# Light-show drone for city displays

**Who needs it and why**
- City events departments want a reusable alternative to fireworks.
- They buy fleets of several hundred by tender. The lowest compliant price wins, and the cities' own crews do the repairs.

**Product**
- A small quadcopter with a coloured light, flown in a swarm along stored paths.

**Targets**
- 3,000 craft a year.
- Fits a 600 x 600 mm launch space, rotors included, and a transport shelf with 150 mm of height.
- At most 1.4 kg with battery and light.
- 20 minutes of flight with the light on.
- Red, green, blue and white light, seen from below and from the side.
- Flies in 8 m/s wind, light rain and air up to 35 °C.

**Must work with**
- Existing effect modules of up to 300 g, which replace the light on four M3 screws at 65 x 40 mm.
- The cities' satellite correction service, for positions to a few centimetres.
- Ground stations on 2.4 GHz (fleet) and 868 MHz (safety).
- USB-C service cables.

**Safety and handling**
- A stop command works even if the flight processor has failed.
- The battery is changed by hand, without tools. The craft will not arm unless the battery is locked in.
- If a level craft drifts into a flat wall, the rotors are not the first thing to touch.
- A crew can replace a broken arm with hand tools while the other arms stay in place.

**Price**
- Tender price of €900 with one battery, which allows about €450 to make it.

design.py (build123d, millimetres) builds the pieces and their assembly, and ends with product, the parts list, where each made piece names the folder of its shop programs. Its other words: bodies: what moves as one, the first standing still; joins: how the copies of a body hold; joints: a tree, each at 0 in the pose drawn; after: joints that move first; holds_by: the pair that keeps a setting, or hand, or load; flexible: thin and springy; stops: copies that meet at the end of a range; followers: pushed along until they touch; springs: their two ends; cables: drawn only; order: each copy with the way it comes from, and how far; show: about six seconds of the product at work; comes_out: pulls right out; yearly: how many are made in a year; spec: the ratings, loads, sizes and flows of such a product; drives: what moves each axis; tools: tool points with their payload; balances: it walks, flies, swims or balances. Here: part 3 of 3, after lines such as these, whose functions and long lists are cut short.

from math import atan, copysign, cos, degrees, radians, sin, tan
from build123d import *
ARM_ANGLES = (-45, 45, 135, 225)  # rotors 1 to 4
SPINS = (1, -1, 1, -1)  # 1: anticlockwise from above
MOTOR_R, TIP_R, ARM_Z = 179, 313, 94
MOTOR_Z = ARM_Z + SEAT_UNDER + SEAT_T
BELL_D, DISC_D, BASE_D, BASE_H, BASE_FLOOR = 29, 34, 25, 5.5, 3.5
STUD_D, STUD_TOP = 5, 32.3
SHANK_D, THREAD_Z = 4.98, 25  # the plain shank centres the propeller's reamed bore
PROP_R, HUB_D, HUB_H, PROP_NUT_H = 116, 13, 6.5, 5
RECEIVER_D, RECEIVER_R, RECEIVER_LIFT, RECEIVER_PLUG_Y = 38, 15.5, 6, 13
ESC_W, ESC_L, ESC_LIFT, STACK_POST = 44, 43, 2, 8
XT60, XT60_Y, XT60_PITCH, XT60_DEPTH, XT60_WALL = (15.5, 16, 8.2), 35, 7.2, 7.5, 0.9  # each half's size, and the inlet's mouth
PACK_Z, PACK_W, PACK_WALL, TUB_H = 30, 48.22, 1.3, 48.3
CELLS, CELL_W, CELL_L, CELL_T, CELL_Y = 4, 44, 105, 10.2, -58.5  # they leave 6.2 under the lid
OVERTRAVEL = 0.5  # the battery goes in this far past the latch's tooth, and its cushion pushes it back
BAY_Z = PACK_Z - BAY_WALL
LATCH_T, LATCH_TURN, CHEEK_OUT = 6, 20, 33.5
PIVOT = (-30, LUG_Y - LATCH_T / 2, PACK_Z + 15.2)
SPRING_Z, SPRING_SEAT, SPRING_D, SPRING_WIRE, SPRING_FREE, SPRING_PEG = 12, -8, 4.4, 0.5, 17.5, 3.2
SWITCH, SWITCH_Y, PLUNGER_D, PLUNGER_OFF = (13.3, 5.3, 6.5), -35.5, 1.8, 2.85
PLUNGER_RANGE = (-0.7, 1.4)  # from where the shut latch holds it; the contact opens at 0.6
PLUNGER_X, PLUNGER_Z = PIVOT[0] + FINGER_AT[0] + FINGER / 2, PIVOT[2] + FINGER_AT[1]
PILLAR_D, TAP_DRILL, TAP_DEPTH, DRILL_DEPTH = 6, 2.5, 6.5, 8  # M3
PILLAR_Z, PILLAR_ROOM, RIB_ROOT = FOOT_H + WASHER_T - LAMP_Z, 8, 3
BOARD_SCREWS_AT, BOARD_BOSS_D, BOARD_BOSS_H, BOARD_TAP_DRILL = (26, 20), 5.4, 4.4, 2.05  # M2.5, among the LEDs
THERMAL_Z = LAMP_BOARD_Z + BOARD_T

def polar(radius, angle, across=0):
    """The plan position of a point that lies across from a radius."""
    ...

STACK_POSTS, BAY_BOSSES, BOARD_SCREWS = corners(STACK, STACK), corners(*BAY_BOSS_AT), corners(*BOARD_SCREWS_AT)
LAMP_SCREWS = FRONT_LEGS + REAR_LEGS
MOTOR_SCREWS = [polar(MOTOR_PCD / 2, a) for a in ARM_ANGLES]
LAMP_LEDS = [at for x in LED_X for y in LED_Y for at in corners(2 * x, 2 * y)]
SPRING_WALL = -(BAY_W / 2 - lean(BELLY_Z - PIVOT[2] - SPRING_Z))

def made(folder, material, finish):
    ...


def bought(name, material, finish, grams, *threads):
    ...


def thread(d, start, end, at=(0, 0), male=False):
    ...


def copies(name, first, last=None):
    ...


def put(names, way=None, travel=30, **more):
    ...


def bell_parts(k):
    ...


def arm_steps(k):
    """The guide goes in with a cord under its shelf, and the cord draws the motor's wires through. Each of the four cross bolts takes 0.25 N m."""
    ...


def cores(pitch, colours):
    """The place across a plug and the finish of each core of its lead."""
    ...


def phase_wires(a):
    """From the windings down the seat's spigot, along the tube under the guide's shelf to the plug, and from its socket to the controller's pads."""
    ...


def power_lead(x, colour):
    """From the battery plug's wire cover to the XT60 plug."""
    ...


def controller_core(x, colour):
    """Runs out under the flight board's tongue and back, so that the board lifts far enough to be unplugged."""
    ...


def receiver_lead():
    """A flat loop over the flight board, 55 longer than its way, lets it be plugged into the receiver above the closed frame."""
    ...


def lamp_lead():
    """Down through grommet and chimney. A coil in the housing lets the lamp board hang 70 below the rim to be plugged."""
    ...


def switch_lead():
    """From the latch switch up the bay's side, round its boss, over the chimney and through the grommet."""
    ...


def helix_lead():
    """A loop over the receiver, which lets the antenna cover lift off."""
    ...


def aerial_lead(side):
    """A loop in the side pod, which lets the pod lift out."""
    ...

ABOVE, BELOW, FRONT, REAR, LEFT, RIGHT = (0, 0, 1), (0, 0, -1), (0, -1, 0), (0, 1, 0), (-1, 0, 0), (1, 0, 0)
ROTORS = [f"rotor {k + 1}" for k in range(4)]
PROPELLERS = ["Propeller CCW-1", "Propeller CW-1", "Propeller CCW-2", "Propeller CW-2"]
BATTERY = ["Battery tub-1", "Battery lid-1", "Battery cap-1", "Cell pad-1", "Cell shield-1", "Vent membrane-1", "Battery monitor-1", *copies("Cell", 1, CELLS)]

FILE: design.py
FLIGHT_PARTS = ["USB socket-1", "Status LED-1", "Receiver socket-1", *copies("Aerial socket", 1, 2), "Controller socket-1", "Lamp socket-1", "Switch socket-1"]
MOTOR = "brushless outrunner motor 2308, 750 KV, 16.8 V, 12 A, M5 stud, driving boss for its spin, crimped 2 mm contacts"
MICROSWITCH = "sealed subminiature microswitch 13.3 x 6.5 x 5.3, IP67, normally open gold contacts 0.1 A, pin plunger 0.75 N, with leads"
FOOT = "rubber foot 12 x 6, screw hole M3, 3 kg"
CARBON = "phenolic laminate"
GRAPHITE, BLACK, GREY, STEEL = "#3c4041 plastic", "#26272a plastic", "#4c4d50 plastic", "stainless steel"

product = {
    "name": "Light show swarm quadcopter",
    "yearly": 3000,
    "pieces": {
        "Top plate": made("top_plate", CARBON, "#4f5455 plastic"),
        "Bottom plate": made("bottom_plate", CARBON, GRAPHITE),
        "Arm": made("arm", CARBON, GRAPHITE),
        "Wire guide": made("wire_guide", "PA6-GF30", BLACK),
        "Root block": made("root_block", "PA6-GF30", BLACK),
        "Motor seat": made("motor_seat", "PA6-GF30", BLACK),
        "End plate": made("end_plate", "PA6-GF30", BLACK),
        "Propeller CCW": made("propeller_ccw", "PA6-GF30", BLACK),
        "Propeller CW": made("propeller_cw", "PA6-GF30", BLACK),
        "Side pod": made("side_pod", "ASA", BLACK),
        "Front pod": made("front_pod", "ASA", BLACK),
        "Tail hood": made("tail_hood", "ASA", BLACK),
        "Antenna cover": made("antenna_cover", "ASA", BLACK),
        "Bay": made("bay", "PC-ABS", GREY),
        "Latch": made("latch", "acetal (POM)", BLACK),
        "Latch spring": made("latch_spring", "stainless steel 304", STEEL),
        "Battery cushion": made("battery_cushion", "foam", "black foam"),
        "Battery tub": made("battery_tub", "PC-ABS V0", GREY),
        "Battery lid": made("battery_lid", "PC-ABS V0", GREY),
        "Battery cap": made("battery_cap", "PC-ABS V0", GREY),
        "Cell pad": made("cell_pad", "foam", "black foam"),
        "Cell shield": made("cell_shield", "PC", BLACK),
        "Vent membrane": made("vent_membrane", "fabric", "black fabric"),  # expanded PTFE on a polyester fleece, tight to 1 m of water
        "Lamp housing": {**made("lamp_housing", "aluminium A380", "#4c4d50 paint"),
                         "threads": [*(thread(3, PILLAR_Z, PILLAR_Z + TAP_DEPTH, at) for at in LAMP_SCREWS), *(thread(2.5, THERMAL_Z, THERMAL_Z + BOARD_BOSS_H, at) for at in BOARD_SCREWS)]},
        "Thermal pad": made("thermal_pad", "silicone", "grey silicone"),
        "Diffuser": made("diffuser", "PC", "frosted clear"),
        "Lamp board": made("lamp_board", "FR4", "white plastic"),
        "Flight board": made("flight_board", "FR4", "green plastic"),
        "Motor base": bought(MOTOR, "aluminium 7075", "black anodised", 5.5, *[thread(3, 0, BASE_FLOOR, at) for at in MOTOR_SCREWS]),
        "Motor stator": bought(MOTOR, "silicon steel", "grey steel", 10.5),
        "Motor windings": bought(MOTOR, "copper", "copper", 7.5),
        "Motor bearing outer ring": bought(MOTOR, "bearing steel", "steel", 0.7),
        "Motor bearing inner ring": bought(MOTOR, "bearing steel", "steel", 0.3),
        "Motor shaft": bought(MOTOR, "stainless steel", STEEL, 3.6, thread(STUD_D, THREAD_Z, STUD_TOP, male=True)),
        "Motor shim": bought(MOTOR, "brass", "brass", 0.02),
        "Motor clip": bought(MOTOR, "spring steel", "blackened steel", 0.1),
        "Motor bell cap": bought(MOTOR, "aluminium 7075", "grey anodised", 4),
        "Motor bell cap CW": bought(MOTOR, "aluminium 7075", "grey anodised", 4),
        "Motor flux ring": bought(MOTOR, "steel", "chrome", 7),
        "Motor magnet": bought(MOTOR, "neodymium", "nickel", 0.43),
        "Propeller nut": bought("round propeller lock nut M5, nylon locking patch, 10 across flats", "aluminium", "black anodised", 1.4, thread(STUD_D, 0, PROP_NUT_H)),
        "Speed controller": bought("four-channel brushless speed controller 4 x 30 A, 16.8 V, each channel's current limit set to 12 A, with shunt, bulk capacitor, XT60 inlet and a 4 A slow fuse in its supply output, 30.5 mm holes", "FR4", "black plastic", 18),
        "Power plug": bought("XT60 keyed plug 60 A, on the battery plug's leads", "PA and gold-plated brass", "yellow plastic", 3.5),
        "Receiver": bought("multi-band RTK satellite receiver module with compass, 5 V 0.7 W", "FR4", "green plastic", 7),
        "Helix": bought("multi-band helical satellite antenna element with amplifier, 3.3 V", "flexible circuit", "copper", 9),
        "Foil aerial": bought("self-adhesive foil aerial 868 MHz and 2.4 GHz, U.FL lead", "flexible circuit", "black plastic", 0.5),
        "Cell": bought("lithium polymer pouch cell 10.2 x 44 x 105, 3.7 V, 5500 mAh, 20 C continuous", "lithium polymer", "aluminium", 110),
        "Battery monitor": bought("4S battery protection and balancing board 14.8 V, trips at 70 A, with thermistor, fuse and blade receptacle", "FR4", "green plastic", 12),
        "Battery plug": bought("keyed 6-blade battery plug 70 A, floating panel mount, with wire cover", "PBT and gold-plated brass", "black plastic", 6),
        "USB socket": bought("USB-C receptacle, 16 pins, gold-plated shell", "brass", "gold", 0.8),
        "Status LED": bought("side-view amber LED 2 V 5 mA", "epoxy", "#e8b45a plastic", 0.05),
        "Lamp LED": bought("RGBW LED 5050, 8 pins, four separate colours of 20 mA", "epoxy", "white plastic", 0.06),

        "Controller socket": bought("JST SH 8-way side-entry socket with plug", "PA", "white plastic", 0.3),
        "Receiver socket": bought("JST GH 6-way side-entry socket with plug", "PA", "white plastic", 0.4),
        "Lamp socket": bought("JST GH 6-way top-entry socket with plug", "PA", "white plastic", 0.4),
        "Switch socket": bought("JST SH 2-way top-entry socket with plug", "PA", "white plastic", 0.1),
        "Latch switch": bought(MICROSWITCH, "PBT", "black plastic", 0.7),
        "Latch switch plunger": bought(MICROSWITCH, "PBT", "grey plastic", 0.02),
        "Aerial socket": bought("U.FL coaxial socket with plug", "brass", "gold", 0.05),
        "Stack spacer": bought("round spacer M3 x 2, bore 3.2, outside 6, nylon", "nylon", "white plastic", 0.05),
        "Stack post": bought("hexagon standoff M3 x 8, female-female, 5.5 across flats, brass", "brass", "brass", 1.3, thread(3, 0, STACK_POST)),
        "Receiver post": bought("hexagon standoff M2.5 x 6, female-female, 5 across flats, brass", "brass", "brass", 0.85, thread(2.5, 0, RECEIVER_LIFT)),
        "Board damper": bought("silicone damping grommet, bore 4, for a 1.6 mm board", "silicone", "blue silicone", 0.1),
        "Damper sleeve": bought("round spacer M3 x 4, bore 3.2, outside 4, brass", "brass", "brass", 0.15),
        "Grommet": {**bought("rubber grommet for a 14 mm hole, 14 x 10, 1.5 mm panel", "rubber", "black rubber", 1.06), "flexible": True},
        "Phase plug": bought("keyed round 3-pole plug 20 A with flange, for removable 2 mm crimp contacts", "PA and gold-plated brass", "black plastic", 1.3),
        "Phase socket": bought("keyed round 3-pole socket 20 A, on the speed controller's leads", "PA and gold-plated brass", "black plastic", 1.1),
        "Foot": bought(FOOT, "rubber", "black rubber", 0.54),
        "Foot plate": bought(FOOT, "steel", "zinc steel", 0.37),
        "Foot washer": bought("large or penny washer ISO7093 M3, 9 x 0.8, zinc steel", "steel", "zinc steel", 0.35),
        # The screws are stainless, blackened where they are black; those without a lock nut come with a nylon locking patch
        "Frame bolt": {"bought": "ISO7380 M2.5x25", "finish": STEEL},
        "Arm bolt": {"bought": "ISO7380 M2.5x20", "finish": "blackened steel"},
        "Arm nut": {"bought": "ISO10511 M2.5", "finish": "blackened steel"},
        "Toe screw": {"bought": "ISO7380 M2.5x5", "finish": "blackened steel"},
        "End bolt": {"bought": "ISO7380 M2.5x18", "finish": "blackened steel"},
        "End washer": {"bought": "ISO7089 M2.5", "finish": "blackened steel"},
        "End nut": {"bought": "ISO10511 M2.5", "finish": "blackened steel"},
        "Antenna screw": {"bought": "ISO7380 M2.5x5", "finish": "blackened steel"},
        "Receiver screw": {"bought": "ISO7380 M2.5x4"},
        "Board screw": {"bought": "ISO7380 M2.5x6", "finish": STEEL},
        "Motor screw": {"bought": "ISO7380 M3x5"},
        "Bay screw": {"bought": "ISO7380 M3x6"},
        "Stack screw": {"bought": "ISO7380 M3x8"},
        "Lamp screw": {"bought": "ISO7380 M3x8"},
        "Captive nut": {"bought": "CLINCH M2.5"},  # the broaching kind, whose knurled shank cuts into laminate
        "Insert": {"bought": "INSERT M3x5"},
        "Latch pin": bought("headed hinge pin 2 x 12 with a ring groove, stainless", "stainless steel", "blackened steel", 0.35),
        "Latch clip": {"bought": "DIN6799 1.5"},
    },
    "bodies": {"frame": ["Bottom plate-1"], **{ROTORS[k]: [*bell_parts(k), PROPELLERS[k], f"Propeller nut-{k + 1}"] for k in range(4)}, "latch": ["Latch-1"], "battery": BATTERY,
               "plunger": ["Latch switch plunger-1"]},
    "joins": [
        *[[nut, "Bottom plate-1", "press"] for nut in copies("Captive nut", 1, 28)],
        *[[nut, "Top plate-1", "press"] for nut in copies("Captive nut", 29, 32)],
        *[[f"Phase socket-{k + 1}", f"Phase plug-{k + 1}", "press"] for k in range(4)],  # these plugs hold by their sprung contacts
        ["Power plug-1", "Speed controller-1", "press"],
        *[[insert, "Bay-1", "press"] for insert in copies("Insert", 1, 8)],  # knurled, and melted in with a hot tip
        *[[part, "Flight board-1", "solder"] for part in FLIGHT_PARTS],
        *[[cell, "Battery monitor-1", "solder"] for cell in copies("Cell", 1, CELLS)],
        *[[cell, under, "glue"] for cell, under in zip(copies("Cell", 1, CELLS), ["Battery tub-1", *copies("Cell", 1, CELLS)])],  # double-sided tape
        ["Cell shield-1", "Cell-2", "glue"],
        *[[f"Foil aerial-{k}", f"Side pod-{k}", "glue"] for k in (1, 2)],
        ["Lamp socket-2", "Lamp board-1", "solder"],
        *[[led, "Lamp board-1", "solder"] for led in copies("Lamp LED", 1, len(LAMP_LEDS))],
        ["Thermal pad-1", "Lamp board-1", "glue"],  # by its own tack
        ["Helix-1", "Antenna cover-1", "glue"],
        ["Cell pad-1", "Cell-4", "glue"],
        ["Vent membrane-1", "Battery cap-1", "glue"],
        ["Battery cushion-1", "Bay-1", "glue"],
        ["Latch switch-1", "Bay-1", "glue"],
        ["Battery lid-1", "Battery tub-1", "weld"],  # the seams are welded ultrasonically, on ridges that melt away
        ["Battery cap-1", "Battery tub-1", "weld"],
        ["Battery cap-1", "Battery lid-1", "weld"],
    ],
    "joints": [
        *[{"name": name, "type": "hinge", "on": "frame", "moves": name, "at": [*polar(MOTOR_R, a), MOTOR_Z], "axis": [0, 0, spin]} for name, a, spin in zip(ROTORS, ARM_ANGLES, SPINS)],
        {"name": "latch", "type": "hinge", "on": "frame", "moves": "latch", "at": PIVOT, "axis": REAR, "range": [0, LATCH_TURN]},
        {"name": "battery", "type": "slide", "on": "frame", "moves": "battery", "at": [0, 0, PACK_Z], "axis": FRONT, "range": [-OVERTRAVEL, 120], "after": {"latch": LATCH_TURN},
         "comes_out": True, "holds_by": ["Latch-1", "Battery tub-1"]},
        {"name": "latch switch", "type": "slide", "on": "frame", "moves": "plunger", "at": [PLUNGER_X, SWITCH_Y, PLUNGER_Z], "axis": LEFT, "range": PLUNGER_RANGE},
    ],
    "followers": [{"joint": "latch switch", "between": ["Latch switch plunger-1", "Latch-1"], "toward": 1}],
    "stops": [{"joint": "latch", "at": 0, "between": ["Latch-1", "Bay-1"]}, {"joint": "latch", "at": LATCH_TURN, "between": ["Latch-1", "Bay-1"]},
              {"joint": "battery", "at": -OVERTRAVEL, "between": ["Battery cap-1", "Bay-1"]}],
    "springs": [{"copy": "Latch spring-1", "from": ["latch", [PIVOT[0] + SPRING_SEAT, PIVOT[1], PIVOT[2] + SPRING_Z]], "to": ["frame", [SPRING_WALL, PIVOT[1], PIVOT[2] + SPRING_Z]]}],
    # Direct drive, 0.0127 N m per ampere: 8.5 A rated, 12 A peak. The propeller asks 0.05 N m in the hover, and 0.11 N m for 8.4 N at 9,500 rpm
    "drives": [{"joint": ROTORS[k], "by": [f"Motor stator-{k + 1}", f"Motor flux ring-{k + 1}"], "rated": 0.1, "peak": 0.14, "speed": 57000, "brake": False} for k in range(4)],
    # The lamp is the payload: another module of up to 0.3 kg, with feet of its own, takes its place on the bay's four lower inserts and on its lead
    "tools": [{"on": "Bay-1", "at": [0, 0, BAY_Z], "payload_kg": 0.3}],
    "balances": True,
    # Rails
    #   14.8 V (16.8 full), 13 A in the hover, 38 A at 9,500 rpm, 50 A at most: four cells that bear 110 A, the monitor's fuse and its switch,
    #     which trips at 70 A, four blades of the plug, two 14 AWG leads side by side, and a 60 A XT60 plug at the speed controller. The other two blades serve the charger
    #     Full throttle on a full pack ends at 10,900 rpm and 12 A a motor, by its back-EMF; in a run-up or with a fouled rotor the channel's limit holds the same 12 A
    #   14.8 V, 1 A: from the speed controller's 4 A slow fuse to the flight board, two cores each way of the 8-way lead. There it parts into two branches:
    #     a 1.5 A fuse and a diode against reversal, then 5 V, 2 A and 3.3 V, 1 A regulators for receiver, radios, sensors and processors
    #     a 1.5 A fast fuse and a switch for the lamp, which holds itself to 0.4 A, makes its own 11 V and 3.3 V and regulates each string's current; a short there puts out only the light
    # Motors 1 to 4: one 30 A channel each, three 20 AWG wires inside the arm, a keyed plug at its root; sensorless and braked electrically, so there are no encoder or brake leads
    # Speed controller: four two-way lines on the 8-way lead carry throttle, speed and current
    # Receiver: 5 V, serial data and the compass's bus on a 6-way lead; the helix is fed through its coaxial lead.
    #   What the battery's current still adds to the compass's reading is taken off by the shunt's
    # Latch switch: a 2-way lead to an input of the flight processor, which won't arm while the contact is open; in flight an open contact starts a landing
    # Inertial units and barometer sit on the flight board; each radio has a coaxial lead to the aerial in a side pod
    # Stop: the four throttle lines pass a switch that grounds them unless it is armed. The 868 MHz radio's own controller arms it; that controller or the
    #   2.4 GHz radio opens it on a termination command, whatever the flight processor does. It is open at power-up, and pulling the battery is the hard disconnect
    # All boards are lacquered against rain, save sockets and sensors
    "cables": [
        *[wire for a in ARM_ANGLES for wire in phase_wires(a)],
        *[power_lead(*core) for core in cores(XT60_PITCH, "black red")],
        *[controller_core(*core) for core in cores(1, "red red black black white white white white")],
        *receiver_lead(),
        *lamp_lead(),
        *switch_lead(),
        helix_lead(),
        *[aerial_lead(side) for side in (1, -1)],
    ],
    "order": [
        put("Bottom plate-1"), put(copies("Captive nut", 1, 28), BELOW, 10), put("Grommet-1", ABOVE, 10),
        put(copies("Stack screw", 1, 4), BELOW), put(copies("Stack spacer", 1, 4), ABOVE), put("Speed controller-1", ABOVE), put(copies("Stack post", 1, 4), ABOVE),
        {"group": "bay", "steps": [put("Bay-1"), put(copies("Insert", 1, 4), ABOVE, 10), put(copies("Insert", 5, 8), BELOW, 30), put("Battery plug-1", ABOVE),
                                   put("Battery cushion-1", FRONT, 125), put(["Latch switch-1", "Latch switch plunger-1"], LEFT, 15)]},
        put("@bay", BELOW), put(copies("Bay screw", 1, 4), ABOVE), put("Power plug-1", REAR, 12),
        *[step for k in range(4) for step in arm_steps(k)],
        {"group": "flight", "steps": [put("Flight board-1"), put(FLIGHT_PARTS[:5], ABOVE, 10), put(FLIGHT_PARTS[5:], BELOW, 10),
                                      put(copies("Board damper", 1, 4), ABOVE, 10), put(copies("Damper sleeve", 1, 4), ABOVE, 10)]},
        put("@flight", ABOVE), put(copies("Stack screw", 5, 8), ABOVE),
        *[step for k in (1, 2) for step in ({"group": f"pod {k}", "steps": [put(f"Side pod-{k}"), put(f"Foil aerial-{k}", BELOW)]}, put(f"@pod {k}", ABOVE))],
        put(["Front pod-1", "Tail hood-1"], ABOVE),
        {"group": "antenna", "steps": [put("Antenna cover-1"), put("Helix-1", BELOW, 45)]},
        {"group": "roof", "steps": [put("Top plate-1"), put(copies("Captive nut", 29, 32), BELOW, 10), put("Grommet-2", ABOVE, 10),
                                    put(copies("Receiver post", 1, 3), ABOVE), put(copies("Receiver screw", 1, 3), BELOW)]},
        # The receiver's and the lamp's leads go in with the flight board, and their free plugs are passed through the grommets
        put("@roof", ABOVE), put(copies("Frame bolt", 1, 24), ABOVE, 50),
        put("Receiver-1", ABOVE), put(copies("Receiver screw", 4, 6), ABOVE), put("@antenna", ABOVE), put(copies("Antenna screw", 1, 4), ABOVE, 45),
        put("Lamp housing-1", BELOW, 58), put(copies("Bay screw", 5, 8), BELOW, 40),
        {"group": "light", "steps": [put("Lamp board-1"), put(["Lamp socket-2", "Thermal pad-1"], ABOVE, 10), put(copies("Lamp LED", 1, len(LAMP_LEDS)), BELOW, 10)]},
        put("@light", BELOW), put(copies("Board screw", 1, 4), BELOW), put("Diffuser-1", BELOW), put(copies("Foot washer", 1, 4), BELOW, 10),
        *[put([f"Foot-{k}", f"Foot plate-{k}"], BELOW, 10) for k in range(1, 5)], put(copies("Lamp screw", 1, 4), BELOW),
        put(PROPELLERS, ABOVE), put(copies("Propeller nut", 1, 4), ABOVE),
        {"group": "cells", "steps": [put("Cell-1"), *[put(cell, ABOVE) for cell in copies("Cell", 2, CELLS)], put("Battery monitor-1", REAR), put("Cell pad-1", ABOVE), put("Cell shield-1", FRONT)]},
        {"group": "cap", "steps": [put("Battery cap-1"), put("Vent membrane-1", REAR, 15)]},
        {"group": "battery", "steps": [put("Battery tub-1"), put("@cells", ABOVE, 58), put("Battery lid-1", ABOVE), put("@cap", FRONT)]},
        put("@battery", FRONT, 125), put("Latch spring-1", LEFT, 15), put("Latch-1", LEFT, 20), put("Latch pin-1", FRONT, 15), put("Latch clip-1", LEFT, 10),
    ],
    "show": [
        {"move": dict.fromkeys(ROTORS, 360), "seconds": 1.5},
        {"light": True, "seconds": 0.5},
        {"move": dict.fromkeys(ROTORS, 2520), "seconds": 2, "steady": True},
        {"move": dict(zip(ROTORS, (5040, 3960, 5040, 3960))), "seconds": 2, "steady": True},
    ],
    "spec": {"grams": 1350, "volts": 14.8, "watts": 190, "run_hours": 0.33,
             "loads": [{"on": "Motor seat-1", "newtons": 11, "way": ABOVE},  # full thrust on a full pack, the same on each arm
                       {"on": "Lamp housing-1", "newtons": 10, "way": BELOW}]},  # the rated payload at full thrust
}
